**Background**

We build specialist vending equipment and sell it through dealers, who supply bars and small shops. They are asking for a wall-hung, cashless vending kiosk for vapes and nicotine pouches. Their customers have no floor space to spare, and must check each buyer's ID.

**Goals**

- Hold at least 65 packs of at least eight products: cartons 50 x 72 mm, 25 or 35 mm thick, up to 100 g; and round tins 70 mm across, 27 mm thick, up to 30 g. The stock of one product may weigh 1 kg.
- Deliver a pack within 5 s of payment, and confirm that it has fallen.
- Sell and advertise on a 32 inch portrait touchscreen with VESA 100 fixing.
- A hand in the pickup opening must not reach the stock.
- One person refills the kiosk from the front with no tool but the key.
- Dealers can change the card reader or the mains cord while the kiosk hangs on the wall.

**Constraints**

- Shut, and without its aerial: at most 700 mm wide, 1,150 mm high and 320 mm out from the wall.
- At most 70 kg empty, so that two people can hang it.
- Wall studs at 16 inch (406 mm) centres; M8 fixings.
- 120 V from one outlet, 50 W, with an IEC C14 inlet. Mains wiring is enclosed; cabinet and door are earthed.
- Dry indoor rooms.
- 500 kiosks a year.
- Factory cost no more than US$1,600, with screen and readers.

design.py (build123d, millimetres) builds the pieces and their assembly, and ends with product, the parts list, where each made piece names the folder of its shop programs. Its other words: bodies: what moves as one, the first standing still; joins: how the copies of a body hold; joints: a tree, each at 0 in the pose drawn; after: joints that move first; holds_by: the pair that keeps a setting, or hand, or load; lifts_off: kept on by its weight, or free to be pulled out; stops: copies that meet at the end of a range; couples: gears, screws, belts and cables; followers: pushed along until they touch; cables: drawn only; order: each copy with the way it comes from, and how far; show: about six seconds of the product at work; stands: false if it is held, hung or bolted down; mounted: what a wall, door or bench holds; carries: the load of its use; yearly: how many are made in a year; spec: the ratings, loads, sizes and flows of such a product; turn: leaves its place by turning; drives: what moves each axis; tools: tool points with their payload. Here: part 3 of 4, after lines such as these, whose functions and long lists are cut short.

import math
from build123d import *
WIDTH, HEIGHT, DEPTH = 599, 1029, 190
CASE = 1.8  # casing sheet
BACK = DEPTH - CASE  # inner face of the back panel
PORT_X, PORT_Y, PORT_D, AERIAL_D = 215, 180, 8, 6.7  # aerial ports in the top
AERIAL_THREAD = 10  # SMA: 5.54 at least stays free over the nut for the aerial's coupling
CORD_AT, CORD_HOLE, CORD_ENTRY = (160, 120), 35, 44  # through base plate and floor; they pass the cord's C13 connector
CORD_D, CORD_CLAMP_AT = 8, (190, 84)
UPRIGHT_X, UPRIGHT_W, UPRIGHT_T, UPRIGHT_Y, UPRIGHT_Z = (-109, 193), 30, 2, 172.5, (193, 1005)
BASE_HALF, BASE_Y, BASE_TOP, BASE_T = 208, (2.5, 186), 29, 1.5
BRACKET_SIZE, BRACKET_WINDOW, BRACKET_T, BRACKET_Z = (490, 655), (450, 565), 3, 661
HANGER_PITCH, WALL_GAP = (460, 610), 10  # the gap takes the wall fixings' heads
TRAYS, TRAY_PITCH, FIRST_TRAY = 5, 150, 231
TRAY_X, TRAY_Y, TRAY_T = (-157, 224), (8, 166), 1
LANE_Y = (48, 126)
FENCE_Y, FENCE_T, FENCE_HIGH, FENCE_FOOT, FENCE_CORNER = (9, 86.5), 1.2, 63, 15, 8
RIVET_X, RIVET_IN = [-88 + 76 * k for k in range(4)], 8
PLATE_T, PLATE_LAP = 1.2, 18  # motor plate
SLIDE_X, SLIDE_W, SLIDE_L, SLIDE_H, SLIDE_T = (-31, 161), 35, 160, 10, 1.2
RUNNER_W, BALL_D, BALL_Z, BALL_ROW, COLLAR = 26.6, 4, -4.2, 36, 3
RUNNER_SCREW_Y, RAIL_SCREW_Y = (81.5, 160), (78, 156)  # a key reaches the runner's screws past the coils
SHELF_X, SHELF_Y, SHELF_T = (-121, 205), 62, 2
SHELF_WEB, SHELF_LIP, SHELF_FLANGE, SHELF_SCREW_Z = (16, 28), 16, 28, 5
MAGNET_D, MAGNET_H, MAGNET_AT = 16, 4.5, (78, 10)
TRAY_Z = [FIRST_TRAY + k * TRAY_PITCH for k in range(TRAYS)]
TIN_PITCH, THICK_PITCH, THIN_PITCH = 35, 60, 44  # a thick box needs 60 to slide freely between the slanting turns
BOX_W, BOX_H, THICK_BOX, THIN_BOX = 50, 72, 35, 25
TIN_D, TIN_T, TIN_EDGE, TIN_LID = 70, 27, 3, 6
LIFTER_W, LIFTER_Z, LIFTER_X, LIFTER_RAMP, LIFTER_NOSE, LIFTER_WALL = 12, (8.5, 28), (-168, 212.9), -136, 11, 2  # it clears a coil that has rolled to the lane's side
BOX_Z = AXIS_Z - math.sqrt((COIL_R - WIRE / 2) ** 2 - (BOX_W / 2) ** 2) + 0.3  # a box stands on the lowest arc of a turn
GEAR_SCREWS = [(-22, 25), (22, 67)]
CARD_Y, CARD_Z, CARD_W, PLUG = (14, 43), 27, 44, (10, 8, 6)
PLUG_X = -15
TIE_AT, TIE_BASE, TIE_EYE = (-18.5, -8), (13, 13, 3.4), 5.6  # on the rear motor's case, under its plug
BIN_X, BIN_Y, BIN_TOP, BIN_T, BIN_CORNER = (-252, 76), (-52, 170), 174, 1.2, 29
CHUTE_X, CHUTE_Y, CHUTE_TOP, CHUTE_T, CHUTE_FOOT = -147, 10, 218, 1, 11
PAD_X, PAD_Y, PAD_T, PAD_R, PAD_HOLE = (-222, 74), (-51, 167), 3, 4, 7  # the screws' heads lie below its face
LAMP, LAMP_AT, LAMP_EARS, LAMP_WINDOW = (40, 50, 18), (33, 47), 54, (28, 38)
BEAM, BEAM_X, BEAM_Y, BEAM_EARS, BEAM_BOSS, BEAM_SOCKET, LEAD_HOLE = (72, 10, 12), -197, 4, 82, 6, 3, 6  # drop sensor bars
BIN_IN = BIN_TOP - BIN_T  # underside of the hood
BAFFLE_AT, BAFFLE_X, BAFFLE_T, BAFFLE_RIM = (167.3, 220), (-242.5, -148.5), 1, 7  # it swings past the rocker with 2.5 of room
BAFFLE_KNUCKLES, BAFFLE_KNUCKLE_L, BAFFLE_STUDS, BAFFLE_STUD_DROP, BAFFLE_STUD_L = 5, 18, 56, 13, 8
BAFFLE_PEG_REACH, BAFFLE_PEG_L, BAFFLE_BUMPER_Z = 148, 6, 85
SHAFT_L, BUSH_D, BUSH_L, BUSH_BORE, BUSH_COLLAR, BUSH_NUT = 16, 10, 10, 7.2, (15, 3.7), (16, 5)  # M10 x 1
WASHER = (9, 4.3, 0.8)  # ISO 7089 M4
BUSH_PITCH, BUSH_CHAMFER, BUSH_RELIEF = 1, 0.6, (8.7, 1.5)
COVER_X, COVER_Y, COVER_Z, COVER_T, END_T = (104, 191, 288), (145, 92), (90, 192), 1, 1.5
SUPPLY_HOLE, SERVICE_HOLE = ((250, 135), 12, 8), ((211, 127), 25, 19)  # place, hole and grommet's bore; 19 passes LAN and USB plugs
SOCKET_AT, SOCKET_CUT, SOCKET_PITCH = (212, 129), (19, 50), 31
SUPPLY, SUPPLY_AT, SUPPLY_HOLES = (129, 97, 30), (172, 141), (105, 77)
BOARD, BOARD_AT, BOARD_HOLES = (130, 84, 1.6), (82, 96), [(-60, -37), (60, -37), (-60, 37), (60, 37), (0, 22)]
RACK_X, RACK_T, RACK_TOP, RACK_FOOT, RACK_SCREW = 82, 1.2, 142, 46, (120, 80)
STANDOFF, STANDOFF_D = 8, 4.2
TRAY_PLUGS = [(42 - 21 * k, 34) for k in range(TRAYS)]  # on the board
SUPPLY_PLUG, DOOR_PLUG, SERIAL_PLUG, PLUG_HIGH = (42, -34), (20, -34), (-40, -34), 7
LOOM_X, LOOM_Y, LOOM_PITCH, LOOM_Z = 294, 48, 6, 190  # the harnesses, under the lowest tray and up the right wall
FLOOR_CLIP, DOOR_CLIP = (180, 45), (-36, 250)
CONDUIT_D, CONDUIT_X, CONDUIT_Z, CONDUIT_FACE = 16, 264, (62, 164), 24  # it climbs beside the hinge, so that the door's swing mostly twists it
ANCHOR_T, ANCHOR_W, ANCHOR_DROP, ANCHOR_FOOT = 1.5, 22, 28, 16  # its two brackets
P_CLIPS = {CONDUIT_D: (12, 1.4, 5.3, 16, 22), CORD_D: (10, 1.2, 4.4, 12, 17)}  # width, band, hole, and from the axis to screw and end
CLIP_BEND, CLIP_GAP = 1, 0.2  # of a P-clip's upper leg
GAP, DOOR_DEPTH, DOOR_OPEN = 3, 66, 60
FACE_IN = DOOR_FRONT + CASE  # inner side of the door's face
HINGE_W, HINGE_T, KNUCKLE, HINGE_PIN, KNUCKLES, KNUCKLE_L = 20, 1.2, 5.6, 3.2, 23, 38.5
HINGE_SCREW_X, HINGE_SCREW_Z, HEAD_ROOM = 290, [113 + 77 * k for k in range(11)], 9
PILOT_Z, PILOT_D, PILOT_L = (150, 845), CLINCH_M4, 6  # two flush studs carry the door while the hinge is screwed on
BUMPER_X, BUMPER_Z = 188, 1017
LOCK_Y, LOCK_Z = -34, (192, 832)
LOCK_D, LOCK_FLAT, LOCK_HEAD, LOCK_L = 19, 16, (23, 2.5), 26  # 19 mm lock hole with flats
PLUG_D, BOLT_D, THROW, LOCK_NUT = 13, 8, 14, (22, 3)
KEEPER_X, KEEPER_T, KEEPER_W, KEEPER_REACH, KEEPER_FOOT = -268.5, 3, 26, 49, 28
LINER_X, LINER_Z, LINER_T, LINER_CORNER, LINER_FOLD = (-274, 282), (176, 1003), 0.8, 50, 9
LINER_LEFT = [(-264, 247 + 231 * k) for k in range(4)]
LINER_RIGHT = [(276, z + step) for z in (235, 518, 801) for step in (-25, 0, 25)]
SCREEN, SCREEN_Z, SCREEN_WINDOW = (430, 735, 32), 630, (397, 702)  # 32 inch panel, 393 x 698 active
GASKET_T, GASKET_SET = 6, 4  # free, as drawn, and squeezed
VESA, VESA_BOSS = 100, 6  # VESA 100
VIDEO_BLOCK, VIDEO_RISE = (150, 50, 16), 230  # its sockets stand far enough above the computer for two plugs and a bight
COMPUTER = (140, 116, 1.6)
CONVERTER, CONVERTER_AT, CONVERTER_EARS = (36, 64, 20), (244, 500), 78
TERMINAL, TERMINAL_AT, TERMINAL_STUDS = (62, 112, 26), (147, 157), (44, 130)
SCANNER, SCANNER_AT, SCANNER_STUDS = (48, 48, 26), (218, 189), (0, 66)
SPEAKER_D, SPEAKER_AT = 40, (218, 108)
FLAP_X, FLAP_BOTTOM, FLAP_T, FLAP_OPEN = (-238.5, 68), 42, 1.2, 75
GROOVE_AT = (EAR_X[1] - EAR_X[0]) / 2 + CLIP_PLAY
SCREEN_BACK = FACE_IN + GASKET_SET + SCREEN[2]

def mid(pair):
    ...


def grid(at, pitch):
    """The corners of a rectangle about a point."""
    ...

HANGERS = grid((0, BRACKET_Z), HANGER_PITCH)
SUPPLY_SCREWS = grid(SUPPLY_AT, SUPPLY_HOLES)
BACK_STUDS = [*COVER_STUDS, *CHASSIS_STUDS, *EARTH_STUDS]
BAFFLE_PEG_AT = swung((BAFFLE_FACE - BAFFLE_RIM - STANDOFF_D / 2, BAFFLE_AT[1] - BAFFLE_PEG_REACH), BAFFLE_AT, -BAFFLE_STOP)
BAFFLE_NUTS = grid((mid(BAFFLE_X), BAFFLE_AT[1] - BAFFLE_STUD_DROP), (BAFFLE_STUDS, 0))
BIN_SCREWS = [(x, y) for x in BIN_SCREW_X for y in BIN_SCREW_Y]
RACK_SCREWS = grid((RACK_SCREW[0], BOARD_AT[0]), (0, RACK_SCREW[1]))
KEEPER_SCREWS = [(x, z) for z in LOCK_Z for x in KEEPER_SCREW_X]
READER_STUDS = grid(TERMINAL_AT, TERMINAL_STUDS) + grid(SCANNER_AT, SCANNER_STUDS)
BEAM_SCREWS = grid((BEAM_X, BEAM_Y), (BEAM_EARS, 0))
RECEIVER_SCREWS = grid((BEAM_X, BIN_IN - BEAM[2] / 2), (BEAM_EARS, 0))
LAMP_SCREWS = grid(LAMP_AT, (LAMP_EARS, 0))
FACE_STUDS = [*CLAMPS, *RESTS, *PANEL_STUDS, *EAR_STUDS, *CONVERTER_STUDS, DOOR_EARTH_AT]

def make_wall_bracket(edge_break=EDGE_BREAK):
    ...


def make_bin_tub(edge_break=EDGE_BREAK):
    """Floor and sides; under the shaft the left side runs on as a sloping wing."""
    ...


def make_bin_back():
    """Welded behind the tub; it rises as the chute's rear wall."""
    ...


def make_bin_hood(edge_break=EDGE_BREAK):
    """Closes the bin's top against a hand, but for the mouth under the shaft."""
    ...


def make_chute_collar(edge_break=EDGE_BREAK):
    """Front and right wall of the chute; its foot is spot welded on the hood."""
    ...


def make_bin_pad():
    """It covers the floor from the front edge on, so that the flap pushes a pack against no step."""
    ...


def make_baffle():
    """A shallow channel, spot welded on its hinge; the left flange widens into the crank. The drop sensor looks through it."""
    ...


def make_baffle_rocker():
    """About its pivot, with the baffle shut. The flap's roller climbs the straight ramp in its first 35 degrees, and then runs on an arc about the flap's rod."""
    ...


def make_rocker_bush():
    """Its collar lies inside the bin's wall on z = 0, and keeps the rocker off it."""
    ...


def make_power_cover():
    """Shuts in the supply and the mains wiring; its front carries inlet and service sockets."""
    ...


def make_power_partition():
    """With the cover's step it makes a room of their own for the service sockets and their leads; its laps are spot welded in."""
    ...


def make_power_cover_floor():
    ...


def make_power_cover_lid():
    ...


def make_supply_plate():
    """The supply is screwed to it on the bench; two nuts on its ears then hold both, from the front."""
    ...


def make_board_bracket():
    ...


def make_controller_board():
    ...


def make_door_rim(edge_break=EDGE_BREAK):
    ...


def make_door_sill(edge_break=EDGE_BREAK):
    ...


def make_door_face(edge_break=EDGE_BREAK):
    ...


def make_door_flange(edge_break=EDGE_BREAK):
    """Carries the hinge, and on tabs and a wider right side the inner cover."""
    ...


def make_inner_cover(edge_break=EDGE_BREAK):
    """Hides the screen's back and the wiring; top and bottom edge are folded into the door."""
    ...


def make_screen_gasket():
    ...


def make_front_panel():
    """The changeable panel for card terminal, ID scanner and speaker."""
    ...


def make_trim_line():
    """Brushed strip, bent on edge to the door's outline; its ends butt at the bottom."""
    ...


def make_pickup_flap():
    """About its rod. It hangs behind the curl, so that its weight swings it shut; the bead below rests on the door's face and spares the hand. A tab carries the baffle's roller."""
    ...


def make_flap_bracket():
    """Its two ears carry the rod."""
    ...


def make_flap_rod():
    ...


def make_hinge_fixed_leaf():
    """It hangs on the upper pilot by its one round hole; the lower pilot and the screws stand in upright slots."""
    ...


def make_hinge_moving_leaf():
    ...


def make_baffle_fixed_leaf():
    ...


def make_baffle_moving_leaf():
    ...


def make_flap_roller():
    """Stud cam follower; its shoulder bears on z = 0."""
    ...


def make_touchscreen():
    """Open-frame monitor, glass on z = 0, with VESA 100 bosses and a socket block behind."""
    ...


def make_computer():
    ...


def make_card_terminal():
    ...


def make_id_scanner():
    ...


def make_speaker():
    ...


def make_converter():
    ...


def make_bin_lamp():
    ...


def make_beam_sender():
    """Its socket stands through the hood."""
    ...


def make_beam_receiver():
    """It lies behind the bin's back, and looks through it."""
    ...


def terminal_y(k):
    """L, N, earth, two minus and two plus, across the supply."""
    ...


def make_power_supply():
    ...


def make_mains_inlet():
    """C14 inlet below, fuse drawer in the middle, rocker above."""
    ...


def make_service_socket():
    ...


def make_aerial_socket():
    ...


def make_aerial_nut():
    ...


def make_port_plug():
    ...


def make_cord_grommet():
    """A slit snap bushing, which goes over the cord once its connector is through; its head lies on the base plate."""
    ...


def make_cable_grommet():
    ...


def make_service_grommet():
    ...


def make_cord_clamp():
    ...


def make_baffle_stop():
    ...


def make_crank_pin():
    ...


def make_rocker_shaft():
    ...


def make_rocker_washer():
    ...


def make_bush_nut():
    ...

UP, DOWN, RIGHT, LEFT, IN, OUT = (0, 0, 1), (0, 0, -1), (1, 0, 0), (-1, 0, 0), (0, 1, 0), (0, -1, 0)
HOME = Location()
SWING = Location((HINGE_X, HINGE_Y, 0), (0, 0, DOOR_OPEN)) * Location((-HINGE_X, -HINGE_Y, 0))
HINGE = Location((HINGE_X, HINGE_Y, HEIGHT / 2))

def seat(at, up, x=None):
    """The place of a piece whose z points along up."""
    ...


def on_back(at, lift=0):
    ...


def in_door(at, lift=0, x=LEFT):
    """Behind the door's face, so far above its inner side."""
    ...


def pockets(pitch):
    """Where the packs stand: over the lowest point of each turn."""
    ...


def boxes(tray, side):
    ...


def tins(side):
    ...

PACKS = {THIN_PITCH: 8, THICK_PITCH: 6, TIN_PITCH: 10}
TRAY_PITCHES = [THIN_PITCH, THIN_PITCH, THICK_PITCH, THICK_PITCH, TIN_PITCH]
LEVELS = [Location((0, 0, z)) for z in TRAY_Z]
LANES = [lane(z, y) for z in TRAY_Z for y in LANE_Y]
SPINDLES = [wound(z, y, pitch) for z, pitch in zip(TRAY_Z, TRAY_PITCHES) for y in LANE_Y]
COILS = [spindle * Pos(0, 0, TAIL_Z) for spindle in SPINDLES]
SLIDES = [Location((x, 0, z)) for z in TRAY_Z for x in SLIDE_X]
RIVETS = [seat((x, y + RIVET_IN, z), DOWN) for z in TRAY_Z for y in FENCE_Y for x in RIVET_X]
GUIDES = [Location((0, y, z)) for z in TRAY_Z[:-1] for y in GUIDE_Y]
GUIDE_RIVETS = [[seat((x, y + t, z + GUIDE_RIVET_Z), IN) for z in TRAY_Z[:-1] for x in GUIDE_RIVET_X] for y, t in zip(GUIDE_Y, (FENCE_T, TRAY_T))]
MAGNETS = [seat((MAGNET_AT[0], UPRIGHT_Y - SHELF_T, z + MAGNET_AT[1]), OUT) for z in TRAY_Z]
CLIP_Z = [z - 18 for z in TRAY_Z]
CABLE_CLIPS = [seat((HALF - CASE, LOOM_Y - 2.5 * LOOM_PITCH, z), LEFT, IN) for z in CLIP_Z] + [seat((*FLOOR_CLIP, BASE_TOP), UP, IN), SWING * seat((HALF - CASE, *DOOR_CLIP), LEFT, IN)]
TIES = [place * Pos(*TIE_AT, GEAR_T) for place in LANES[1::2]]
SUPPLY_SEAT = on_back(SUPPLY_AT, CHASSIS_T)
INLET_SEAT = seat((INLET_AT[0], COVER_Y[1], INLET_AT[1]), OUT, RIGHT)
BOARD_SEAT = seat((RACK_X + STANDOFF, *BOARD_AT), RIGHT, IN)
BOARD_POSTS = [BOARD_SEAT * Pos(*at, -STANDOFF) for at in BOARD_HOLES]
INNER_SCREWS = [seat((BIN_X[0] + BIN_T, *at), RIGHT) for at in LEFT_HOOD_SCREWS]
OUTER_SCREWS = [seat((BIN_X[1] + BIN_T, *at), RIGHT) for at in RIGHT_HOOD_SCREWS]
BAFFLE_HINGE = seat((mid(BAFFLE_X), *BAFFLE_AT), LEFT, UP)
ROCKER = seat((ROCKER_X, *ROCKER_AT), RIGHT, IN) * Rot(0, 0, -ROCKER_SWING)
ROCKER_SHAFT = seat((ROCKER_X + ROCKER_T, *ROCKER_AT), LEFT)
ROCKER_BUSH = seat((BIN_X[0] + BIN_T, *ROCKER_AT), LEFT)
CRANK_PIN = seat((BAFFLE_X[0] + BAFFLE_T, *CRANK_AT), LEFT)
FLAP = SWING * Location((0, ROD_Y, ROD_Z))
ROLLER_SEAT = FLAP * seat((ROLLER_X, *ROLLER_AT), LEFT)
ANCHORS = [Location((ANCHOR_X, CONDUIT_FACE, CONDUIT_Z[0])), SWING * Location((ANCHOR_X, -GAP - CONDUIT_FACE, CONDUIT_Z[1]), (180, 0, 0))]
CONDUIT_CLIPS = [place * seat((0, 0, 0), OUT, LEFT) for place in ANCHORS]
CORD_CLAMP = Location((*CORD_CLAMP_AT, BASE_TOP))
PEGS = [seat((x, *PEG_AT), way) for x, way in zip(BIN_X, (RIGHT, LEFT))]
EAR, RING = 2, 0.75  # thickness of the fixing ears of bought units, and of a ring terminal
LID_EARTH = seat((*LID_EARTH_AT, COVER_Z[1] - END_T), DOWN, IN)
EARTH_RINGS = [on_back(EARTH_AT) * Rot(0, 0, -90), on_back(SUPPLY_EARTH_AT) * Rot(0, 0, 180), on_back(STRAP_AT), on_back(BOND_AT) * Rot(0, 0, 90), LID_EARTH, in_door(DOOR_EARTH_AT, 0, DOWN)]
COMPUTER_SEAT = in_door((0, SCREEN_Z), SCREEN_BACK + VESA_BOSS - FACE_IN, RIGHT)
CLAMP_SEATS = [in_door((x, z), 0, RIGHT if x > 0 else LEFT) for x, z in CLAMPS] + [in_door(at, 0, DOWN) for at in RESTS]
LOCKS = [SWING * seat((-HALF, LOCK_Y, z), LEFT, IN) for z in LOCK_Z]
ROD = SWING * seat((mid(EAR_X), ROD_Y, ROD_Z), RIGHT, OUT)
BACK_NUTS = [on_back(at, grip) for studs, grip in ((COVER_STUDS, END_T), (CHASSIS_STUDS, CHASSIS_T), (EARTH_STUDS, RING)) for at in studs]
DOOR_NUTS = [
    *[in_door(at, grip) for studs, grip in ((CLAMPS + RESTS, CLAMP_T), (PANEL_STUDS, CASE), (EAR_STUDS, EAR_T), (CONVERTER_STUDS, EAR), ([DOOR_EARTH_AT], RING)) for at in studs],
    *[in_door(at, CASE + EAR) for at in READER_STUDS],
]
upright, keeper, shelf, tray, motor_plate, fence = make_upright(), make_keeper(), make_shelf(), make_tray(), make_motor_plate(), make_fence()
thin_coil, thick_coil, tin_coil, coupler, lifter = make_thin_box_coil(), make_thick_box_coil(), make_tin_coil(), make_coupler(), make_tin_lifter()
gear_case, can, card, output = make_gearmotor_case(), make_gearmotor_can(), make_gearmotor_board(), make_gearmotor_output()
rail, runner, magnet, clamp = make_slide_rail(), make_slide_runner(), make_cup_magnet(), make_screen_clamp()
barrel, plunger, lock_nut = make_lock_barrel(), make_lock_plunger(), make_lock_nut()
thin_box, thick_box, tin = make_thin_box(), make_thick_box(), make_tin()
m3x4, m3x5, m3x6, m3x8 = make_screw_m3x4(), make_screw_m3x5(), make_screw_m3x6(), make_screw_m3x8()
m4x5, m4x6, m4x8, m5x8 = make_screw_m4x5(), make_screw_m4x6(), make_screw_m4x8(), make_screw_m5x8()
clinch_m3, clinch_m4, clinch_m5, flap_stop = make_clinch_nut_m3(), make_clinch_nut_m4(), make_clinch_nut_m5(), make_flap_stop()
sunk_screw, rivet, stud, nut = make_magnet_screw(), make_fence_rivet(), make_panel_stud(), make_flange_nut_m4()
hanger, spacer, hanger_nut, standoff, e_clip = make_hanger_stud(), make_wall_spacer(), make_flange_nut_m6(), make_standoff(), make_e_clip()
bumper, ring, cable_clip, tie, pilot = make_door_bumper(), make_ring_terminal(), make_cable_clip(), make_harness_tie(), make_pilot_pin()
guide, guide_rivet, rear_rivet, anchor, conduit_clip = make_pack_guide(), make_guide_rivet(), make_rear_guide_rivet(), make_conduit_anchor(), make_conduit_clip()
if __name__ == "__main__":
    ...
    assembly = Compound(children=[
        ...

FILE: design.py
        *[Location((x, UPRIGHT_Y, UPRIGHT_Z[0])) * upright for x in UPRIGHT_X],  # Upright
        *[seat((HINGE_SCREW_X, CASE, z), IN) * clinch_m4 for z in HINGE_SCREW_Z],  # Hinge nut
        *[seat((HINGE_SCREW_X, CASE, z), OUT) * pilot for z in PILOT_Z],  # Pilot pin
        seat((0, DEPTH + WALL_GAP + BRACKET_T, BRACKET_Z), OUT, RIGHT) * make_wall_bracket(),  # Wall bracket-1
        *[seat((x, DEPTH + WALL_GAP + BRACKET_T, z), OUT) * hanger for x, z in HANGERS],  # Hanger stud
        *[seat((x, DEPTH, z), IN) * spacer for x, z in HANGERS],  # Wall spacer
        *[on_back(at) * hanger_nut for at in HANGERS],  # Hanger nut
        *[Location((0, 0, z)) * keeper for z in LOCK_Z],  # Keeper
        *[seat((x, CASE + KEEPER_T, z), IN) * clinch_m3 for x, z in KEEPER_SCREWS],  # Keeper nut
        *[seat((x, 0, z), OUT) * m3x6 for x, z in KEEPER_SCREWS],  # Keeper screw
        *[seat((side * BUMPER_X, 0, BUMPER_Z), IN) * bumper for side in (-1, 1)],  # Door bumper
        Location((-PORT_X, PORT_Y, HEIGHT)) * make_port_plug(),  # Port plug-1
        Location((PORT_X, PORT_Y, HEIGHT)) * make_aerial_socket(),  # Aerial socket-1
        Location((PORT_X, PORT_Y, HEIGHT)) * make_aerial_nut(),  # Aerial nut-1
        seat((*CORD_AT, BASE_TOP - BASE_T), DOWN) * make_cord_grommet(),  # Cord grommet-1
        CORD_CLAMP * Pos(-P_CLIPS[CORD_D][3], 0) * make_cord_clamp(),  # Cord clamp-1
        CORD_CLAMP * Pos(0, 0, 2 * P_CLIPS[CORD_D][1] + CLIP_GAP) * m4x8,  # Clamp screw-1
        CORD_CLAMP * seat((0, 0, -BASE_T), DOWN) * clinch_m4,  # Clamp nut-1
        *[place * anchor for place in ANCHORS],  # Conduit anchor
        *[place * Pos(-P_CLIPS[CONDUIT_D][3], 0) * conduit_clip for place in CONDUIT_CLIPS],  # Conduit clip
        *[place * Pos(0, 0, 2 * P_CLIPS[CONDUIT_D][1] + CLIP_GAP) * m5x8 for place in CONDUIT_CLIPS],  # Conduit screw
        *[place * seat((0, 0, -ANCHOR_T), DOWN) * clinch_m5 for place in CONDUIT_CLIPS],  # Anchor nut
        *[place * cable_clip for place in CABLE_CLIPS],  # Cable clip
        *[on_back(at, -CASE) * stud for at in BACK_STUDS],  # Back stud
        *[place * nut for place in BACK_NUTS],  # Back nut
        *[place * ring for place in EARTH_RINGS],  # Earth terminal

        HOME * make_bin_tub(),  # Bin tub-1
        *[place * flap_stop for place in PEGS],  # Flap stop
        HOME * make_bin_back(),  # Bin back-1
        HOME * make_bin_hood(),  # Bin hood-1
        HOME * make_chute_collar(),  # Chute collar-1
        Location((mid(PAD_X), mid(PAD_Y), BASE_TOP + BIN_T)) * make_bin_pad(),  # Bin pad-1
        seat((*LAMP_AT, BIN_TOP), UP, IN) * make_bin_lamp(),  # Bin lamp-1
        seat((BEAM_X, BEAM_Y, BIN_IN), DOWN, IN) * make_beam_sender(),  # Beam sender-1
        seat((BEAM_X, BIN_Y[1], BIN_IN - BEAM[2] / 2), IN, UP) * make_beam_receiver(),  # Beam receiver-1
        *[Location((x, y, BASE_TOP + BIN_T)) * m3x5 for x, y in BIN_SCREWS],  # Bin screw
        *[place * m3x8 for place in INNER_SCREWS],  # Hood screw
        *[place * m3x5 for place in OUTER_SCREWS],  # Side screw
        *[place * seat((0, 0, -2 * BIN_T), DOWN) * clinch_m3 for place in INNER_SCREWS + OUTER_SCREWS],  # Hood nut
        *[Location((x, y, BIN_TOP + EAR)) * m3x5 for x, y in LAMP_SCREWS],  # Lamp screw
        *[seat((x, y, BIN_IN), DOWN) * clinch_m3 for x, y in LAMP_SCREWS],  # Lamp nut

        *[Location((x, y, BIN_TOP + CHUTE_T)) * m3x6 for x, y in BEAM_SCREWS],  # Sender screw
        *[seat((x, BIN_Y[1] + EAR, z), IN) * m3x5 for x, z in RECEIVER_SCREWS],  # Receiver screw
        *[seat((x, BIN_Y[1] - BIN_T, z), OUT) * clinch_m3 for x, z in RECEIVER_SCREWS],  # Receiver nut

        HOME * make_baffle(),  # Baffle-1
        BAFFLE_HINGE * make_baffle_fixed_leaf(),  # Baffle fixed leaf-1
        BAFFLE_HINGE * make_baffle_moving_leaf(),  # Baffle moving leaf-1
        *[seat((x, BIN_Y[1], z), IN) * nut for x, z in BAFFLE_NUTS],  # Baffle nut
        seat((mid(BAFFLE_X), BIN_Y[1] - BIN_T, BAFFLE_BUMPER_Z), IN) * bumper,  # Baffle bumper-1
        seat((CHUTE_X + CHUTE_T, *BAFFLE_PEG_AT), LEFT) * make_baffle_stop(),  # Baffle stop-1
        CRANK_PIN * make_crank_pin(),  # Crank pin-1
        ROCKER * make_baffle_rocker(),  # Baffle rocker-1
        ROCKER_SHAFT * make_rocker_shaft(),  # Rocker shaft-1
        ROCKER_SHAFT * Pos(0, 0, SHAFT_L) * make_rocker_washer(),  # Rocker washer-1
        ROCKER_SHAFT * Pos(0, 0, SHAFT_L + WASHER[2]) * m4x6,  # Rocker screw-1
        ROCKER_BUSH * make_rocker_bush(),  # Rocker bush-1
        ROCKER_BUSH * Pos(0, 0, BIN_T) * make_bush_nut(),  # Bush nut-1

        on_back(SUPPLY_AT) * make_supply_plate(),  # Supply plate-1
        SUPPLY_SEAT * make_power_supply(),  # Power supply-1
        *[seat((x, BACK, z), IN) * m3x4 for x, z in SUPPLY_SCREWS],  # Supply screw
        HOME * make_power_cover(),  # Power cover-1
        HOME * make_power_cover_floor(),  # Power cover floor-1
        HOME * make_power_cover_lid(),  # Power cover lid-1
        INLET_SEAT * make_mains_inlet(),  # Mains inlet-1
        seat((SOCKET_AT[0], COVER_Y[1], SOCKET_AT[1]), OUT, RIGHT) * make_service_socket(),  # Service socket-1
        HOME * make_power_partition(),  # Power partition-1
        Location((*SUPPLY_HOLE[0], COVER_Z[0] + END_T)) * make_cable_grommet(),  # Cable grommet-1
        Location((*SERVICE_HOLE[0], COVER_Z[0] + END_T)) * make_service_grommet(),  # Service grommet-1
        LID_EARTH * Pos(0, 0, -END_T) * stud,  # Lid stud-1
        LID_EARTH * Pos(0, 0, RING) * nut,  # Lid nut-1
        HOME * make_board_bracket(),  # Board bracket-1
        *[Location((x, y, BASE_TOP + RACK_T)) * m3x5 for x, y in RACK_SCREWS],  # Bracket screw
        *[place * standoff for place in BOARD_POSTS],  # Standoff
        BOARD_SEAT * make_controller_board(),  # Controller board-1
        *[place * Pos(0, 0, STANDOFF + BOARD[2]) * m3x6 for place in BOARD_POSTS],  # Board screw

        *[level * shelf for level in LEVELS],  # Shelf
        *[seat((x, UPRIGHT_Y - SHELF_T, z + SHELF_SCREW_Z), OUT) * m4x8 for z in TRAY_Z for x in UPRIGHT_X],  # Shelf screw
        *[place * magnet for place in MAGNETS],  # Cup magnet
        *[place * Pos(0, 0, MAGNET_H - 0.3) * sunk_screw for place in MAGNETS],  # Magnet screw
        *[place * seat((0, 0, -SHELF_T), DOWN) * clinch_m3 for place in MAGNETS],  # Magnet nut
        *[place * rail for place in SLIDES],  # Slide rail
        *[place * runner for place in SLIDES],  # Slide runner
        *[place * seat((0, y, -SLIDE_H - SHELF_T), DOWN) * m4x5 for place in SLIDES for y in RAIL_SCREW_Y],  # Rail screw
        *[place * Pos(0, y, TRAY_T) * m4x5 for place in SLIDES for y in RUNNER_SCREW_Y],  # Runner screw
        *[level * tray for level in LEVELS],  # Tray
        *[level * motor_plate for level in LEVELS],  # Motor plate
        *[level * Pos(0, y, TRAY_T) * fence for level in LEVELS for y in FENCE_Y],  # Fence
        *[place * rivet for place in RIVETS],  # Fence rivet
        *[place * guide for place in GUIDES],  # Pack guide
        *[place * guide_rivet for place in GUIDE_RIVETS[0]],  # Guide rivet
        *[place * rear_rivet for place in GUIDE_RIVETS[1]],  # Rear guide rivet
        *[place * gear_case for place in LANES],  # Gearmotor case
        *[place * can for place in LANES],  # Gearmotor can
        *[place * card for place in LANES],  # Gearmotor board
        *[place * output for place in LANES],  # Gearmotor output
        *[place * seat((*at, -PLATE_T), DOWN) * m3x8 for place in LANES for at in GEAR_SCREWS],  # Motor screw
        *[place * tie for place in TIES],  # Harness tie
        *[place * coupler for place in SPINDLES],  # Coupler
        *[place * thin_coil for place in COILS[:4]],  # Thin box coil
        *[place * thick_coil for place in COILS[4:8]],  # Thick box coil
        *[place * tin_coil for place in COILS[8:]],  # Tin coil
        *[LEVELS[-1] * Pos(0, y, 0) * lifter for y in LANE_Y],  # Tin lifter
        *[place * thin_box for place in boxes(0, 0)],  # Magenta box
        *[place * thin_box for place in boxes(0, 1)],  # Blue box
        *[place * thin_box for place in boxes(1, 0)],  # Red box
        *[place * thin_box for place in boxes(1, 1)],  # Lime box
        *[place * thick_box for place in boxes(2, 0)],  # Cyan box
        *[place * thick_box for place in boxes(2, 1)],  # Orange box
        *[place * thick_box for place in boxes(3, 0)],  # Purple box
        *[place * thick_box for place in boxes(3, 1)],  # Salmon box
        *[place * tin for place in tins(0)],  # Front tin
        *[place * tin for place in tins(1)],  # Rear tin

        HINGE * make_hinge_fixed_leaf(),  # Hinge fixed leaf-1
        SWING * HINGE * make_hinge_moving_leaf(),  # Hinge moving leaf-1
        *[seat((HINGE_SCREW_X, -HINGE_T, z), OUT) * m4x6 for z in HINGE_SCREW_Z],  # Hinge screw
        SWING * make_door_rim(),  # Door rim-1
        SWING * make_door_sill(),  # Door sill-1
        SWING * make_door_face(),  # Door face-1
        SWING * make_door_flange(),  # Door flange-1
        *[SWING * seat((x, -GAP - CASE, z), OUT) * clinch_m3 for x, z in LINER_LEFT + LINER_RIGHT],  # Cover nut
        *[in_door(at, -CASE) * stud for at in FACE_STUDS],  # Face stud
        *[in_door(at) * stud for at in READER_STUDS],  # Reader stud
        *[place * nut for place in DOOR_NUTS],  # Door nut
        SWING * make_trim_line(),  # Trim line-1
        in_door((0, SCREEN_Z)) * make_screen_gasket(),  # Screen gasket-1
        in_door((0, SCREEN_Z), GASKET_SET) * make_touchscreen(),  # Touchscreen-1
        *[place * clamp for place in CLAMP_SEATS],  # Screen clamp
        COMPUTER_SEAT * make_computer(),  # Computer-1
        *[COMPUTER_SEAT * Pos(*at, COMPUTER[2]) * m4x6 for at in grid((0, 0), (VESA, VESA))],  # Computer screw
        in_door(CONVERTER_AT) * make_converter(),  # Converter-1
        SWING * make_front_panel(),  # Front panel-1
        in_door(TERMINAL_AT, CASE) * make_card_terminal(),  # Card terminal-1
        in_door(SCANNER_AT, CASE) * make_id_scanner(),  # ID scanner-1
        in_door(SPEAKER_AT, CASE) * make_speaker(),  # Speaker-1
        SWING * make_flap_bracket(),  # Flap bracket-1
        FLAP * make_pickup_flap(),  # Pickup flap-1
        ROLLER_SEAT * make_flap_roller(),  # Flap roller-1
        ROLLER_SEAT * seat((0, 0, -FLAP_T), DOWN) * clinch_m3,  # Roller nut-1
        ROD * make_flap_rod(),  # Flap rod-1
        *[ROD * Rot(turn, 0, 0) * Pos(0, 0, GROOVE_AT + 0.025) * e_clip for turn in (0, 180)],  # Rod clip
        *[place * barrel for place in LOCKS],  # Lock barrel
        *[place * plunger for place in LOCKS],  # Lock plunger
        *[place * Pos(0, 0, -CASE) * lock_nut for place in LOCKS],  # Lock nut
        SWING * make_inner_cover(),  # Inner cover-1
        *[SWING * seat((x, LINER_T - GAP, z), IN) * m3x5 for x, z in LINER_LEFT + LINER_RIGHT],  # Cover screw
    ])


# The product

CASING, INSIDE = "#464648 paint", "#28282a paint"


def copies(name, count, first=1):
    return [f"{name}-{first + k}" for k in range(count)]


def share(name, count, k):
    """The k-th lot of so many copies."""
    return copies(name, count, 1 + k * count)


def point(place, at=(0, 0, 0)):
    return [round(v, 2) for v in (place * Pos(at)).position]


def way(place, direction, length=1):
    return [round(v * length, 4) + 0.0 for v in (Location((0, 0, 0), place.orientation) * Pos(direction)).position]


def made(folder, material="steel DC01", finish=INSIDE):
    return {"folder": folder, "material": material, "finish": finish}


def unit(name, material, finish, grams, **more):
    return {"bought": name, "material": material, "finish": finish, "grams": grams, **more}


def thread(male, d, pitch, start, end):
    return {"male": male, "d": d, "pitch": pitch, "from": list(start), "to": list(end)}


def standard(name):
    return {"bought": name, "finish": "blackened steel"}


def pack(name, colour, pitch, material="card"):
    return unit(name, material, colour, PACK_GRAMS[pitch])


def put(names, direction=None, travel=0):
    names = [names] if isinstance(names, str) else names
    return {"put": names, "from": list(direction), "travel": travel} if direction else {"put": names}


def steer(names, *moves):
    return {"put": [names] if isinstance(names, str) else names, "path": [list(move) for move in moves]}


def group(name, *steps):
    return {"group": name, "steps": list(steps)}


GEARMOTOR = "vending gear motor 24 V DC, 20 rpm, 0.83 N m, 280:1, with home switch"
SLIDE = "ball slide 35 x 160, opens 120, tapped M4, 20 kg a pair upright, 6 kg flat"
PIANO_HINGE = "piano hinge 40 x 1.2, steel, cut to 885 and holed to order"
BAFFLE_PIANO_HINGE = "piano hinge 40 x 1.2, steel, cut to 90, with two M4 weld studs"
LOCK = "plunger lock 19 mm, keyed alike"
DROP_SENSOR = "infrared drop sensor bar 5 V"
THIN_CARTON, THICK_CARTON, POUCH_TIN = "vape carton 50 x 72 x 25", "vape carton 50 x 72 x 35", "pouch tin 70 x 27"
ROWS = ["Magenta box", "Blue box", "Red box", "Lime box", "Cyan box", "Orange box", "Purple box", "Salmon box", "Front tin", "Rear tin"]
COIL_NAMES = copies("Thin box coil", 4) + copies("Thick box coil", 4) + copies("Tin coil", 2)
LANE_PITCHES = [pitch for pitch in TRAY_PITCHES for y in LANE_Y]
ROW_NAMES = [copies(name, PACKS[pitch]) for name, pitch in zip(ROWS, LANE_PITCHES)]
PUSHED = [(n, k) for n, names in enumerate(ROW_NAMES) for k in range(1, len(names))]
DOOR_IN, DOOR_OUT, DOOR_LEFT, DOOR_RIGHT = (way(SWING, direction) for direction in (IN, OUT, LEFT, RIGHT))
BOXES, BOX_PIVOT, TIN_LEAN = {THIN_PITCH: THIN_BOX, THICK_PITCH: THICK_BOX}, 8, 20
LANDING = BASE_TOP + 6.5  # where a fallen box meets the tub's round corner
DOOR_WIDE = 125.4
DOOR_SERVICE = 50  # wide enough for the trays
LOCK_NAMES = ("lower", "upper")
PACK_GRAMS = {THIN_PITCH: 45, THICK_PITCH: 70, TIN_PITCH: 25}
EMPTY_GRAMS, STOCK_GRAMS = 55000, sum(PACKS[pitch] * PACK_GRAMS[pitch] for pitch in LANE_PITCHES)
COVER_NUTS, BASE_NUTS = copies("Cover nut", len(LINER_LEFT + LINER_RIGHT)), copies("Base nut", len(BIN_SCREWS + RACK_SCREWS))
HOOD_NUTS = copies("Hood nut", len(INNER_SCREWS)) + copies("Lamp nut", 2)
TUB_NUTS = copies("Hood nut", len(OUTER_SCREWS), len(INNER_SCREWS) + 1)
DOOR_EARTH = f"Earth terminal-{len(EARTH_RINGS)}"


def tray_parts(k):
    return [
        f"Tray-{k + 1}", f"Motor plate-{k + 1}", *share("Fence", 2, k), *share("Fence rivet", 2 * len(RIVET_X), k), *share("Slide runner", 2, k), *share("Runner screw", 4, k),
        *share("Gearmotor case", 2, k), *share("Gearmotor can", 2, k), *share("Gearmotor board", 2, k), *share("Motor screw", 4, k), f"Harness tie-{k + 1}",
        *(copies("Tin lifter", 2) if k == TRAYS - 1 else share("Pack guide", 2, k) + share("Guide rivet", 2, k) + share("Rear guide rivet", 2, k)),
    ]


def lane_steps(n):
    motor = [f"Gearmotor {part}-{n + 1}" for part in ("case", "can", "board", "output")]
    return [
        put(motor, RIGHT, 20),
        put(share("Motor screw", 2, n), LEFT, 400),
        group(f"coil {n + 1}", put(COIL_NAMES[n]), put(f"Coupler-{n + 1}", LEFT, 430)),
        put(f"@coil {n + 1}", LEFT, 420),
    ]


def fence_steps(k):
    """A carton tray's guides are riveted to its rear wall and its middle fence before the fences go in."""
    if k == TRAYS - 1:
        return [put(share("Fence", 2, k), UP, 120)]
    return [
        put(f"Pack guide-{2 * k + 2}", UP, 70),
        put(share("Rear guide rivet", 2, k), IN, 15),
        group(f"fence {k + 1}", put(f"Fence-{2 * k + 2}"), put(f"Pack guide-{2 * k + 1}", OUT, 20), put(share("Guide rivet", 2, k), IN, 25)),
        put(f"@fence {k + 1}", UP, 120),
        put(f"Fence-{2 * k + 1}", UP, 120),
    ]


def tray_steps(k):
    """Shelf and tray are built on the bench, screwed in from the front, and filled."""
    slides = [put([f"Slide rail-{n}", f"Slide runner-{n}"], UP, 40) for n in (2 * k + 1, 2 * k + 2)]
    return [
        group(f"shelf {k + 1}", put(f"Shelf-{k + 1}"), put(f"Magnet nut-{k + 1}", IN, 10), put(f"Cup magnet-{k + 1}", OUT, 120), put(f"Magnet screw-{k + 1}", OUT, 120), *slides, put(share("Rail screw", 4, k), DOWN, 30)),
        put(f"@shelf {k + 1}", OUT, 260),
        put(share("Shelf screw", 2, k), OUT, 260),
        group(
            f"tray {k + 1}", put(f"Tray-{k + 1}"), put(f"Motor plate-{k + 1}", RIGHT, 40), *fence_steps(k), put(share("Fence rivet", 2 * len(RIVET_X), k), DOWN, 15),
            *lane_steps(2 * k), *lane_steps(2 * k + 1), put(f"Harness tie-{k + 1}", RIGHT, 20), *([put(copies("Tin lifter", 2), LEFT, 400)] if k == TRAYS - 1 else []),
        ),
        steer(f"@tray {k + 1}", (0, 0, 3), (0, -260, 0)),
        steer(share("Runner screw", 4, k), (0, 0, 120), (0, -220, 0)),
        *[steer(ROW_NAMES[n], (0, 0, 50 if k == TRAYS - 1 else 65), (-25, 0, 0), (0, -260, 0)) for n in (2 * k + 1, 2 * k)],
    ]


def pocket(n, k):
    return f"lane {n + 1} pack {k + 1}"


def sale(n):
    """A turn of the coil brings the end pack over the tray's edge. A box tips over, a tin leans off its lifter, and each falls on those of the trays below."""
    pitch, z, name = LANE_PITCHES[n], TRAY_Z[n // 2], f"sale {n + 1}"
    heap = LANDING + sum(BOXES[lower] + 0.1 for lower in TRAY_PITCHES[: n // 2])
    if pitch in BOXES:
        pivot, turn, drop = (BOX_PIVOT, BOX_Z), 90, z + BOX_Z - (BOXES[pitch] / 2 + BOX_PIVOT) - heap
    else:
        reach, centre = 170, LIFTER_Z[1] + TIN_D / 2
        pivot, turn = (-reach * math.sin(math.radians(TIN_LEAN)), centre - reach * math.cos(math.radians(TIN_LEAN))), TIN_LEAN
        drop = z + pivot[1] + reach - heap - 0.56 * TIN_D
    return {
        "name": name, "type": "turn-slide", "on": pocket(n, 1), "moves": pocket(n, 0), "at": [pockets(pitch)[0] + pivot[0], LANE_Y[n % 2], z + pivot[1]],
        "axis": list(DOWN), "about": list(OUT), "range": {"slide": [0, round(drop, 1)], "turn": [0, turn]}, "after": {f"coil {n + 1}": 360, f"{name}.turn": turn}, "loose": True,
    }


def unsold(lanes):
    return {f"sale {n}.{motion}": 0 for n in lanes for motion in ("slide", "turn")}


def lead(d, *stations, finish="black rubber"):
    """A cable through (body, point, direction); the door's points are given as if it were shut."""
    places = [SWING if body == "door" else HOME for body, at, direction in stations]
    return {"d": d, "finish": finish, "through": [[body, point(place, at), way(place, Vector(direction).normalized())] for place, (body, at, direction) in zip(places, stations)]}


def fixed(*stations, body="cabinet"):
    return [(body, at, direction) for at, direction in stations]


def plug(at):
    """The mouth of a plug on the controller."""
    return point(BOARD_SEAT, (*at, BOARD[2] + PLUG_HIGH))


def screw_terminal(k):
    return point(SUPPLY_SEAT, (SUPPLY[0] / 2 - 6, terminal_y(k), SUPPLY[2] - 11.7))


def lug(k):
    return point(EARTH_RINGS[k], (17, 0, 2.15))


def motor_plug(n, aside):
    return point(LANES[n], (PLUG_X + aside, CARD_Y[0], CARD_Z + 1.6 + PLUG[2] / 2))


def tray_harness(k):
    """Six cores; the bight between the wall's clip and the tie on the rear motor follows the tray."""
    (x, y0, z), y = plug(TRAY_PLUGS[k]), LOOM_Y - k * LOOM_PITCH
    return lead(
        4,
        *fixed(((x, y0, z), RIGHT), ((x + 22, y0, z + 20), (0.2, 0, 1)), ((x + 40, (y0 + y) / 2, z + 48), (25, y - y0, 25)), ((x + 85, y, LOOM_Z), RIGHT), ((LOOM_X - 17, y, LOOM_Z), RIGHT), ((LOOM_X, y, LOOM_Z + 17), UP), ((LOOM_X, y, CLIP_Z[k] + 7), UP)),
        *fixed((point(TIES[k], (0, 0, TIE_EYE)), UP), (motor_plug(2 * k + 1, -2.5), UP), body=f"tray {k + 1}"),
    )


def motor_link(k):
    """Three cores of the harness run on to the front motor."""
    rear, front = motor_plug(2 * k + 1, 2.5), motor_plug(2 * k, 0)
    return lead(3, *fixed((rear, DOWN), ((rear[0], mid((rear[1], front[1])), TRAY_Z[k] + 10), OUT), (front, UP), body=f"tray {k + 1}"))


def over_hood(k, at):
    """The k-th thin lead, from the hood's right edge down to its plug."""
    x, y, z = plug(at)
    high, out = BIN_TOP + 3 + 3 * k, x + 14 + 4 * k
    return fixed(((BIN_X[1] - 15, y, high), RIGHT), ((x, y, high), RIGHT), ((out, y, BIN_TOP - 14), DOWN), ((out, y, z + out - x), DOWN), ((x, y, z), LEFT))


def on_floor(k):
    return fixed(*[((FLOOR_CLIP[0] + dx, FLOOR_CLIP[1] + k * LOOM_PITCH, BASE_TOP + 3.7), RIGHT) for dx in (-10, 10)])


def in_conduit(dx=0, dy=0):
    """Up through the cabinet's P-clip, over the hinge in a bight, and up through the door's."""
    wide, band = P_CLIPS[CONDUIT_D][:2]
    x, y = CONDUIT_X + dx, CONDUIT_FACE - band - CONDUIT_D / 2
    return [
        *fixed(*[((x, y + dy, CONDUIT_Z[0] + dz), UP) for dz in (-wide, wide / 2)], ((x + 4, dy - 14, mid(CONDUIT_Z)), (0.4, -0.7, 1))),
        *fixed(*[((x, dy - GAP - y, CONDUIT_Z[1] + dz), UP) for dz in (-wide / 2, wide)], body="door"),
    ]


def into_door(k):
    """The k-th cable crosses the hinge in the conduit, and goes on through the door's clip."""
    y, place = DOOR_CLIP[0] + (k - 2.5) * LOOM_PITCH, Vector(0, -CONDUIT_D / 4).rotate(Axis.Z, 60 * k)
    mouth = (CONDUIT_X - 20 + place.X, 33 + place.Y, BASE_TOP - 3 + place.X)
    return fixed((mouth, (1, -0.9, 0))) + in_conduit(place.X, place.Y) + fixed(*[((LOOM_X, y, DOOR_CLIP[1] + dz), UP) for dz in (-10, 10)], body="door")


def computer_side(k, row):
    """From the k-th place in the door's clip to a socket on the computer's right edge."""
    y, z = SOCKET_Y, SCREEN_Z + 20 * (row - 1.5)
    return fixed(((LOOM_X, DOOR_CLIP[0] + (k - 2.5) * LOOM_PITCH, z - 70), UP), ((SCREEN[0] / 2 + 15, y, z), LEFT), ((COMPUTER[0] / 2, y, z), LEFT), body="door")


def computer_edge(side, k):
    return (24 * k, SOCKET_Y - 2, SCREEN_Z + side * COMPUTER[1] / 2)


def behind_screen(x, k):
    """From the front panel up to the computer's lower edge."""
    return fixed(((x, SCREEN_BACK + 8, SCREEN_Z - SCREEN[1] / 2), UP), (computer_edge(-1, k), UP), body="door")


def out_of_cover(hole, dx, dy=0):
    x, y = hole[0]
    return fixed(*[((x + dx, y + dy, COVER_Z[0] + dz), DOWN) for dz in (6, -6)])


def video_lead(d, k):
    """Two plugs, and a bight between them."""
    (x, y, low), high = computer_edge(1, k), VIDEO_Z - VIDEO_BLOCK[1] / 2
    return lead(d, *fixed(((x, y, low), UP), ((x, y, low + PLUG_L), UP), ((x - 16, VIDEO_Y, mid((low, high))), UP), ((x, VIDEO_Y, high - PLUG_L), UP), ((x, VIDEO_Y, high), UP), body="door"))


def terminal_feed():
    """The card terminal's 12 V: back over the converter, down beside the screen, and under it."""
    (x, z), bend = CONVERTER_AT, (VIDEO_Y - CONVERTER_Y) / 2
    top, under, socket = z + CONVERTER[1] / 2, SCREEN_Z - SCREEN[1] / 2 - bend, (TERMINAL_AT[0] + 12, READER_Y, TERMINAL_AT[1] + TERMINAL[1] / 2)
    return lead(
        4, *fixed(((x, CONVERTER_Y, top), UP), ((x, CONVERTER_Y + bend, top + bend), IN), ((x, VIDEO_Y, top), DOWN), body="door"),
        *fixed(((x, CONVERTER_Y, under + 2 * bend), DOWN), ((x - 2 * bend, CONVERTER_Y, under), LEFT), ((socket[0] + 2 * bend, CONVERTER_Y, under), LEFT), (socket, DOWN), body="door"),
    )


SOCKET_Y = SCREEN_BACK + VESA_BOSS + COMPUTER[2] + 6
VIDEO_Y, VIDEO_Z, PLUG_L = SCREEN_BACK + VIDEO_BLOCK[2] / 2, SCREEN_Z + VIDEO_RISE, 35
CONVERTER_Y, READER_Y = FACE_IN + 14, FACE_IN + 17
LIVE, NEUTRAL, EARTH = (point(INLET_SEAT, (x, y, -32)) for x, y in ((-4, 14), (4, 14), (0, -11.5)))
JACKS = [(SOCKET_AT[0], COVER_Y[1] + 22, SOCKET_AT[1] + side * SOCKET_PITCH / 2) for side in (-1, 1)]

product = {
    "name": "Wall-hung vending kiosk",
    "yearly": 500,
    "pieces": {
        "Shell wrap": {**made("shell_wrap", finish=CASING), "inside": INSIDE},
        "Shell floor": made("shell_floor", finish=CASING),
        "Front flange": made("front_flange", finish=CASING),
        "Back panel": made("back_panel"),
        "Base plate": made("base_plate"),
        "Upright": made("upright"),
        "Wall bracket": made("wall_bracket", "mild steel S235"),
        "Keeper": made("keeper", "structural steel S355", "zinc steel"),
        "Conduit anchor": made("conduit_anchor"),
        "Shelf": made("shelf", "mild steel S235"),
        "Tray": made("tray"),
        "Motor plate": made("motor_plate"),
        "Fence": made("fence"),
        "Pack guide": made("pack_guide"),
        "Thin box coil": made("thin_box_coil", "spring steel", "black paint"),
        "Thick box coil": made("thick_box_coil", "spring steel", "black paint"),
        "Tin coil": made("tin_coil", "spring steel", "black paint"),
        "Coupler": made("coupler", "acetal (POM)", "black plastic"),
        "Tin lifter": made("tin_lifter", "ABS", "#28282a plastic"),
        "Bin tub": made("bin_tub"),
        "Bin back": made("bin_back"),
        "Bin hood": made("bin_hood"),
        "Chute collar": made("chute_collar"),
        "Bin pad": made("bin_pad", "foam", "black foam"),
        "Baffle": made("baffle"),
        "Baffle rocker": made("baffle_rocker", "mild steel S235", "blackened steel"),
        "Rocker bush": {**made("rocker_bush", "brass C360", "brass"), "threads": [thread(True, BUSH_D, BUSH_PITCH, (0, 0, BUSH_RELIEF[1]), (0, 0, BUSH_L))]},
        "Power cover": made("power_cover"),
        "Power cover floor": made("power_cover_floor"),
        "Power cover lid": made("power_cover_lid"),
        "Power partition": made("power_partition"),
        "Supply plate": made("supply_plate", finish="zinc steel"),
        "Board bracket": made("board_bracket"),
        "Controller board": made("controller_board", "FR4", "black"),
        "Door rim": {**made("door_rim", finish=CASING), "inside": INSIDE},
        "Door sill": made("door_sill", finish=CASING),
        "Door face": made("door_face", finish=CASING),
        "Door flange": made("door_flange", finish=CASING),
        "Inner cover": made("inner_cover"),
        "Trim line": made("trim_line", "stainless steel 304", "stainless steel"),
        "Screen gasket": made("screen_gasket", "foam", "black foam"),
        "Screen clamp": made("screen_clamp", finish="zinc steel"),
        "Front panel": made("front_panel", finish=CASING),
        "Flap bracket": made("flap_bracket"),
        "Pickup flap": made("pickup_flap"),
        "Flap rod": made("flap_rod", "stainless steel 304", "stainless steel"),
        "Gearmotor case": unit(GEARMOTOR, "ABS", "black plastic", 105, threads=[thread(False, 3, 0.5, (*at, 0), (*at, 9)) for at in GEAR_SCREWS]),
        "Gearmotor can": unit(GEARMOTOR, "steel", "blackened steel", 50),
        "Gearmotor board": unit(GEARMOTOR, "FR4", "black", 8),
        "Gearmotor output": unit(GEARMOTOR, "acetal (POM)", "black plastic", 12),
        "Slide rail": unit(SLIDE, "steel", "blackened steel", 68, threads=[thread(False, 4, 0.7, (0, y, -SLIDE_H), (0, y, COLLAR - SLIDE_H)) for y in RAIL_SCREW_Y]),
        "Slide runner": unit(SLIDE, "steel", "blackened steel", 52, threads=[thread(False, 4, 0.7, (0, y, 0), (0, y, -COLLAR)) for y in RUNNER_SCREW_Y]),
        "Cup magnet": unit("countersunk neodymium cup magnet 16 x 4.5, 40 N", "steel", "nickel", 6),
        "Hinge fixed leaf": unit(PIANO_HINGE, "steel", "blackened steel", 260),
        "Hinge moving leaf": unit(PIANO_HINGE, "steel", "blackened steel", 200),
        "Baffle fixed leaf": unit(
            BAFFLE_PIANO_HINGE, "steel", "blackened steel", 28,
            threads=[thread(True, 4, 0.7, (x, GAP / 2, z), (x, GAP / 2 + BAFFLE_STUD_L, z)) for x, z in grid((-BAFFLE_STUD_DROP, 0), (0, BAFFLE_STUDS))],
        ),
        "Baffle moving leaf": unit(BAFFLE_PIANO_HINGE, "steel", "blackened steel", 20),
        "Flap roller": unit("cam follower CF3, 10 x 7, stud M3", "steel", "steel", 4.5, threads=[thread(True, 3, 0.5, (0, 0, 0), (0, 0, -9))]),
        "Lock barrel": unit(LOCK, "zinc", "nickel", 32, threads=[thread(True, LOCK_D, 1, (0, 0, 0), (0, 0, -LOCK_L))]),
        "Lock plunger": unit(LOCK, "brass", "nickel", 27),
        "Lock nut": unit("lock nut M19 x 1", "steel", "zinc steel", 3, threads=[thread(False, LOCK_D, 1, (0, 0, 0), (0, 0, -LOCK_NUT[1]))]),
        "Touchscreen": unit(
            "open-frame touchscreen 32 inch, 12 V 30 W", "glass", "black", 6500,
            threads=[thread(False, 4, 0.7, (*at, SCREEN[2] + VESA_BOSS), (*at, SCREEN[2])) for at in grid((0, 0), (VESA, VESA))],
        ),
        "Computer": unit("Android computer board 12 V 6 W with wireless LAN and an RS-232 port", "FR4", "green", 140),
        "Converter": unit("DC converter 24 V to 12 V 5 A", "aluminium", "aluminium", 75),
        "Card terminal": unit("cellular card terminal 12 V 3 W", "ABS", "black plastic", 240),
        "ID scanner": unit("ID scanner, USB 5 V 1.5 W", "ABS", "black plastic", 70),
        "Speaker": unit("flat speaker 40 mm, 8 ohm, 1 W", "steel", "blackened steel", 11),
        "Bin lamp": unit("LED lamp 24 V 1 W", "PC", "#28282a plastic", 25),
        "Beam sender": unit(f"{DROP_SENSOR}, sender, with M3 inserts", "ABS", "black plastic", 10, threads=[thread(False, 3, 0.5, (*at, 0), (*at, BEAM_BOSS)) for at in grid((0, 0), (0, BEAM_EARS))]),
        "Beam receiver": unit(f"{DROP_SENSOR}, receiver", "ABS", "black plastic", 10),

        "Power supply": unit(
            "enclosed power supply 24 V 108 W, 4.5 A, 129 x 97 x 30, with terminal cover", "aluminium", "aluminium", 340,
            threads=[thread(False, 3, 0.5, (*at, 0), (*at, 2)) for at in grid((0, 0), SUPPLY_HOLES)],
        ),
        "Mains inlet": unit("IEC appliance inlet with switch and fuse, C14, 10 A, snap-in, 1 mm", "PA6", "black plastic", 28),
        "Service socket": unit("twin service socket, LAN and USB, snap-in, with moulded leads", "ABS", "black plastic", 15),
        "Aerial socket": unit("SMA bulkhead socket", "brass", "nickel", 3, threads=[thread(True, 6.35, 0.706, (0, 0, -CASE), (0, 0, AERIAL_THREAD - CASE))]),
        "Aerial nut": unit("SMA nut 1/4-36", "brass", "nickel", 0.4, threads=[thread(False, 6.35, 0.706, (0, 0, 0), (0, 0, 2))]),
        "Port plug": unit("hole plug 8 mm, domed head 11, panel 0.8 to 2.5", "PA6", "black plastic", 0.3),
        "Cord grommet": unit("slit snap bushing for a 35 mm hole, bore 29, panel to 2", "PA6", "black plastic", 2),
        "Cable grommet": unit("rubber grommet for a 12 mm hole, 12 x 8, 1.5 mm panel", "rubber", "black rubber", 0.9, flexible=True),
        "Service grommet": unit("rubber grommet for a 25 mm hole, 25 x 19, 1.5 mm panel", "rubber", "black rubber", 2, flexible=True),
        "Cord clamp": unit("nylon P-clip 8 mm, 10 wide, M4, black", "PA6", "black plastic", 0.7),
        "Conduit clip": unit("nylon P-clip 16 mm, 12 wide, M5, black", "PA6", "black plastic", 1.7),
        "Cable clip": unit("self-adhesive flat cable clip 38", "PA6", "black plastic", 2),
        "Harness tie": unit("self-adhesive tie mount 13 x 13, with its tie 2.5 wide", "PA6", "black plastic", 0.7),
        "Earth terminal": unit("earth ring lug M4 for 1.5 mm2", "copper", "tin", 0.6),
        **{f"{name} bumper": {"bought": "FOOT 10x3"} for name in ("Door", "Baffle")},
        **{f"{name} nut": unit("serrated flange nut M4, class 8", "steel", "blackened steel", 1.5, threads=[thread(False, 4, 0.7, (0, 0, 0), (0, 0, 4.6))]) for name in ("Back", "Door", "Lid", "Baffle")},
        **{f"{name} stud": {"bought": "STUD M4x10", "finish": finish} for name, finish in (("Back", INSIDE), ("Lid", INSIDE), ("Face", CASING), ("Reader", CASING))},  # flush heads, coated with their panels
        "Hanger stud": {"bought": "STUD M6x25"},
        "Hanger nut": unit("serrated flange nut M6, class 8, DIN 6923", "steel", "blackened steel", 3.8, threads=[thread(False, 6, 1, (0, 0, 0), (0, 0, 6))]),
        "Wall spacer": unit("aluminium round spacer M6 x 10, plain, outside 25", "aluminium", "aluminium", 12),
        "Anchor nut": standard("CLINCH M5"),
        **{f"{name} nut": standard("CLINCH M4") for name in ("Hinge", "Clamp")},
        "Pilot pin": standard("STUD M4x6"),
        **{f"{name} nut": standard("CLINCH M3") for name in ("Base", "Keeper", "Hood", "Lamp", "Receiver", "Magnet", "Cover", "Roller")},
        "Flap stop": standard("STANDOFF M4x20"),
        "Baffle stop": standard("STANDOFF M3x6"),
        "Crank pin": standard("STANDOFF M3x8"),
        "Rocker shaft": standard("STANDOFF M4x16"),
        "Rocker washer": standard("ISO7089 M4"),
        "Bush nut": standard("ISO4035 M10x1"),
        "Standoff": {"bought": "STANDOFF M3x8"},
        **{f"{name} rivet": unit("black dome-head blind rivet 3.2 x 6", "aluminium", "black paint", 0.3, set=True) for name in ("Fence", "Guide", "Rear guide")},
        "Rod clip": {"bought": "DIN6799 3.2"},
        "Magnet screw": standard("ISO10642 M3x8"),  # all screws come with a locking patch
        "Supply screw": standard("ISO7380 M3x4"),
        "Conduit screw": standard("ISO7380 M5x8"),
        **{f"{name} screw": standard("ISO7380 M4x8") for name in ("Shelf", "Clamp")},
        **{f"{name} screw": standard("ISO7380 M3x8") for name in ("Motor", "Hood")},
        **{f"{name} screw": standard("ISO7380 M3x6") for name in ("Keeper", "Board", "Sender")},
        **{f"{name} screw": standard("ISO7380 M4x5") for name in ("Rail", "Runner")},
        **{f"{name} screw": standard("ISO7380 M4x6") for name in ("Hinge", "Computer", "Rocker")},
        **{f"{name} screw": standard("ISO7380 M3x5") for name in ("Bin", "Side", "Lamp", "Receiver", "Bracket", "Cover")},
        "Magenta box": pack(THIN_CARTON, "#a8307e plastic", THIN_PITCH),
        "Blue box": pack(THIN_CARTON, "#24568e plastic", THIN_PITCH),
        "Red box": pack(THIN_CARTON, "#a82a48 plastic", THIN_PITCH),
        "Lime box": pack(THIN_CARTON, "#62882c plastic", THIN_PITCH),
        "Cyan box": pack(THICK_CARTON, "#2a8eac plastic", THICK_PITCH),
        "Orange box": pack(THICK_CARTON, "#96622a plastic", THICK_PITCH),
        "Purple box": pack(THICK_CARTON, "#74407e plastic", THICK_PITCH),
        "Salmon box": pack(THICK_CARTON, "#94504c plastic", THICK_PITCH),
        "Front tin": pack(POUCH_TIN, "white plastic", TIN_PITCH, "PP"),
        "Rear tin": pack(POUCH_TIN, "white plastic", TIN_PITCH, "PP"),
    },
    "bodies": {
        "cabinet": ["Back panel-1"],
        "door": [
            "Door rim-1", "Door sill-1", "Door face-1", "Door flange-1", "Hinge moving leaf-1", "Trim line-1", "Screen gasket-1", "Touchscreen-1", *copies("Screen clamp", len(CLAMP_SEATS)),
            "Computer-1", *copies("Computer screw", 4), "Converter-1", "Front panel-1", "Card terminal-1", "ID scanner-1", "Speaker-1", "Flap bracket-1", "Flap rod-1",
            *copies("Rod clip", 2), *copies("Lock barrel", 2), *copies("Lock nut", 2), "Inner cover-1", *copies("Cover screw", len(LINER_LEFT + LINER_RIGHT)), *COVER_NUTS, DOOR_EARTH, f"Cable clip-{TRAYS + 2}",
            *copies("Face stud", len(FACE_STUDS)), *copies("Reader stud", len(READER_STUDS)), *copies("Door nut", len(DOOR_NUTS)), "Conduit anchor-2", "Anchor nut-2", "Conduit clip-2", "Conduit screw-2",
        ],
        "flap": ["Pickup flap-1", "Flap roller-1", "Roller nut-1"],
        "rocker": ["Baffle rocker-1", "Rocker shaft-1", "Rocker washer-1", "Rocker screw-1"],
        "baffle": ["Baffle-1", "Baffle moving leaf-1", "Crank pin-1"],
        "lower plunger": ["Lock plunger-1"],
        "upper plunger": ["Lock plunger-2"],
        **{f"tray {k + 1}": tray_parts(k) for k in range(TRAYS)},
        **{f"coil {n + 1}": [name, f"Coupler-{n + 1}", f"Gearmotor output-{n + 1}"] for n, name in enumerate(COIL_NAMES)},
        **{pocket(n, k): [name] for n, names in enumerate(ROW_NAMES) for k, name in enumerate(names)},
    },
    # "press" is a self-clinching nut, stud or standoff, and "glue" a self-adhesive back or foam tape
    "joins": [
        *[[name, "Shell wrap-1", "weld"] for name in ("Shell floor-1", "Front flange-1", "Back panel-1")],
        *[[name, "Shell floor-1", "weld"] for name in ("Front flange-1", "Back panel-1", "Base plate-1")],
        *[[name, "Back panel-1", "weld"] for name in copies("Upright", 2)],
        *[[name, "Back panel-1", "press"] for name in copies("Back stud", len(BACK_STUDS))],
        *[[f"Conduit anchor-{k + 1}", wall, "weld"] for k, wall in enumerate(("Shell wrap-1", "Door rim-1"))],
        *[[f"Anchor nut-{n}", f"Conduit anchor-{n}", "press"] for n in (1, 2)],
        *[[name, "Front flange-1", "press"] for name in copies("Hinge nut", len(HINGE_SCREW_Z)) + copies("Pilot pin", 2)],
        *[[name, "Base plate-1", "press"] for name in [*BASE_NUTS, "Clamp nut-1"]],
        *[[name, f"Keeper-{k + 1}", "press"] for k in (0, 1) for name in share("Keeper nut", 2, k)],
        *[[name, "Bin hood-1", "press"] for name in HOOD_NUTS],
        *[[name, "Bin back-1", "press"] for name in copies("Receiver nut", 2)],
        *[[name, "Bin tub-1", "press"] for name in copies("Flap stop", 2) + TUB_NUTS],
        ["Baffle stop-1", "Chute collar-1", "press"],
        ["Crank pin-1", "Baffle-1", "press"],
        ["Rocker shaft-1", "Baffle rocker-1", "press"],
        ["Roller nut-1", "Pickup flap-1", "press"],
        ["Lid stud-1", "Power cover lid-1", "press"],
        *[[f"Magnet nut-{k + 1}", f"Shelf-{k + 1}", "press"] for k in range(TRAYS)],
        *[[name, "Door flange-1", "press"] for name in COVER_NUTS],
        *[[name, "Wall bracket-1", "press"] for name in copies("Hanger stud", 4)],
        *[[name, "Board bracket-1", "press"] for name in copies("Standoff", len(BOARD_HOLES))],
        *[[name, "Front flange-1", "glue"] for name in copies("Door bumper", 2)],
        *[[name, "Shell wrap-1", "glue"] for name in copies("Cable clip", TRAYS)],
        *[[f"Harness tie-{k + 1}", f"Gearmotor case-{2 * k + 2}", "glue"] for k in range(TRAYS)],
        [f"Cable clip-{TRAYS + 1}", "Base plate-1", "glue"],
        [f"Cable clip-{TRAYS + 2}", "Door rim-1", "glue"],
        ["Port plug-1", "Shell wrap-1", "snap"],
        ["Cord grommet-1", "Base plate-1", "snap"],
        ["Bin back-1", "Bin tub-1", "weld"],
        ["Chute collar-1", "Bin hood-1", "weld"],
        ["Bin pad-1", "Bin tub-1", "glue"],
        ["Baffle bumper-1", "Bin back-1", "glue"],
        ["Baffle moving leaf-1", "Baffle-1", "weld"],
        *[[name, "Power cover-1", "weld"] for name in ("Power cover floor-1", "Power cover lid-1", "Power partition-1")],
        *[[name, "Power cover-1", "snap"] for name in ("Mains inlet-1", "Service socket-1")],
        *[[f"Motor plate-{k + 1}", f"Tray-{k + 1}", "weld"] for k in range(TRAYS)],
        *[[f"Coupler-{n + 1}", f"Gearmotor output-{n + 1}", "snap"] for n in range(len(LANES))],
        *[[name, f"Tray-{TRAYS}", "snap"] for name in copies("Tin lifter", 2)],
        *[[name, "Door rim-1", "weld"] for name in ("Door sill-1", "Door face-1", "Door flange-1")],
        *[[name, "Door sill-1", "weld"] for name in ("Door face-1", "Door flange-1")],
        ["Hinge moving leaf-1", "Door flange-1", "weld"],
        *[[name, "Door face-1", "press"] for name in copies("Face stud", len(FACE_STUDS))],
        *[[name, "Front panel-1", "press"] for name in copies("Reader stud", len(READER_STUDS))],
        *[[name, "Door face-1", "glue"] for name in ("Trim line-1", "Screen gasket-1")],
        ["Speaker-1", "Front panel-1", "glue"],
    ],
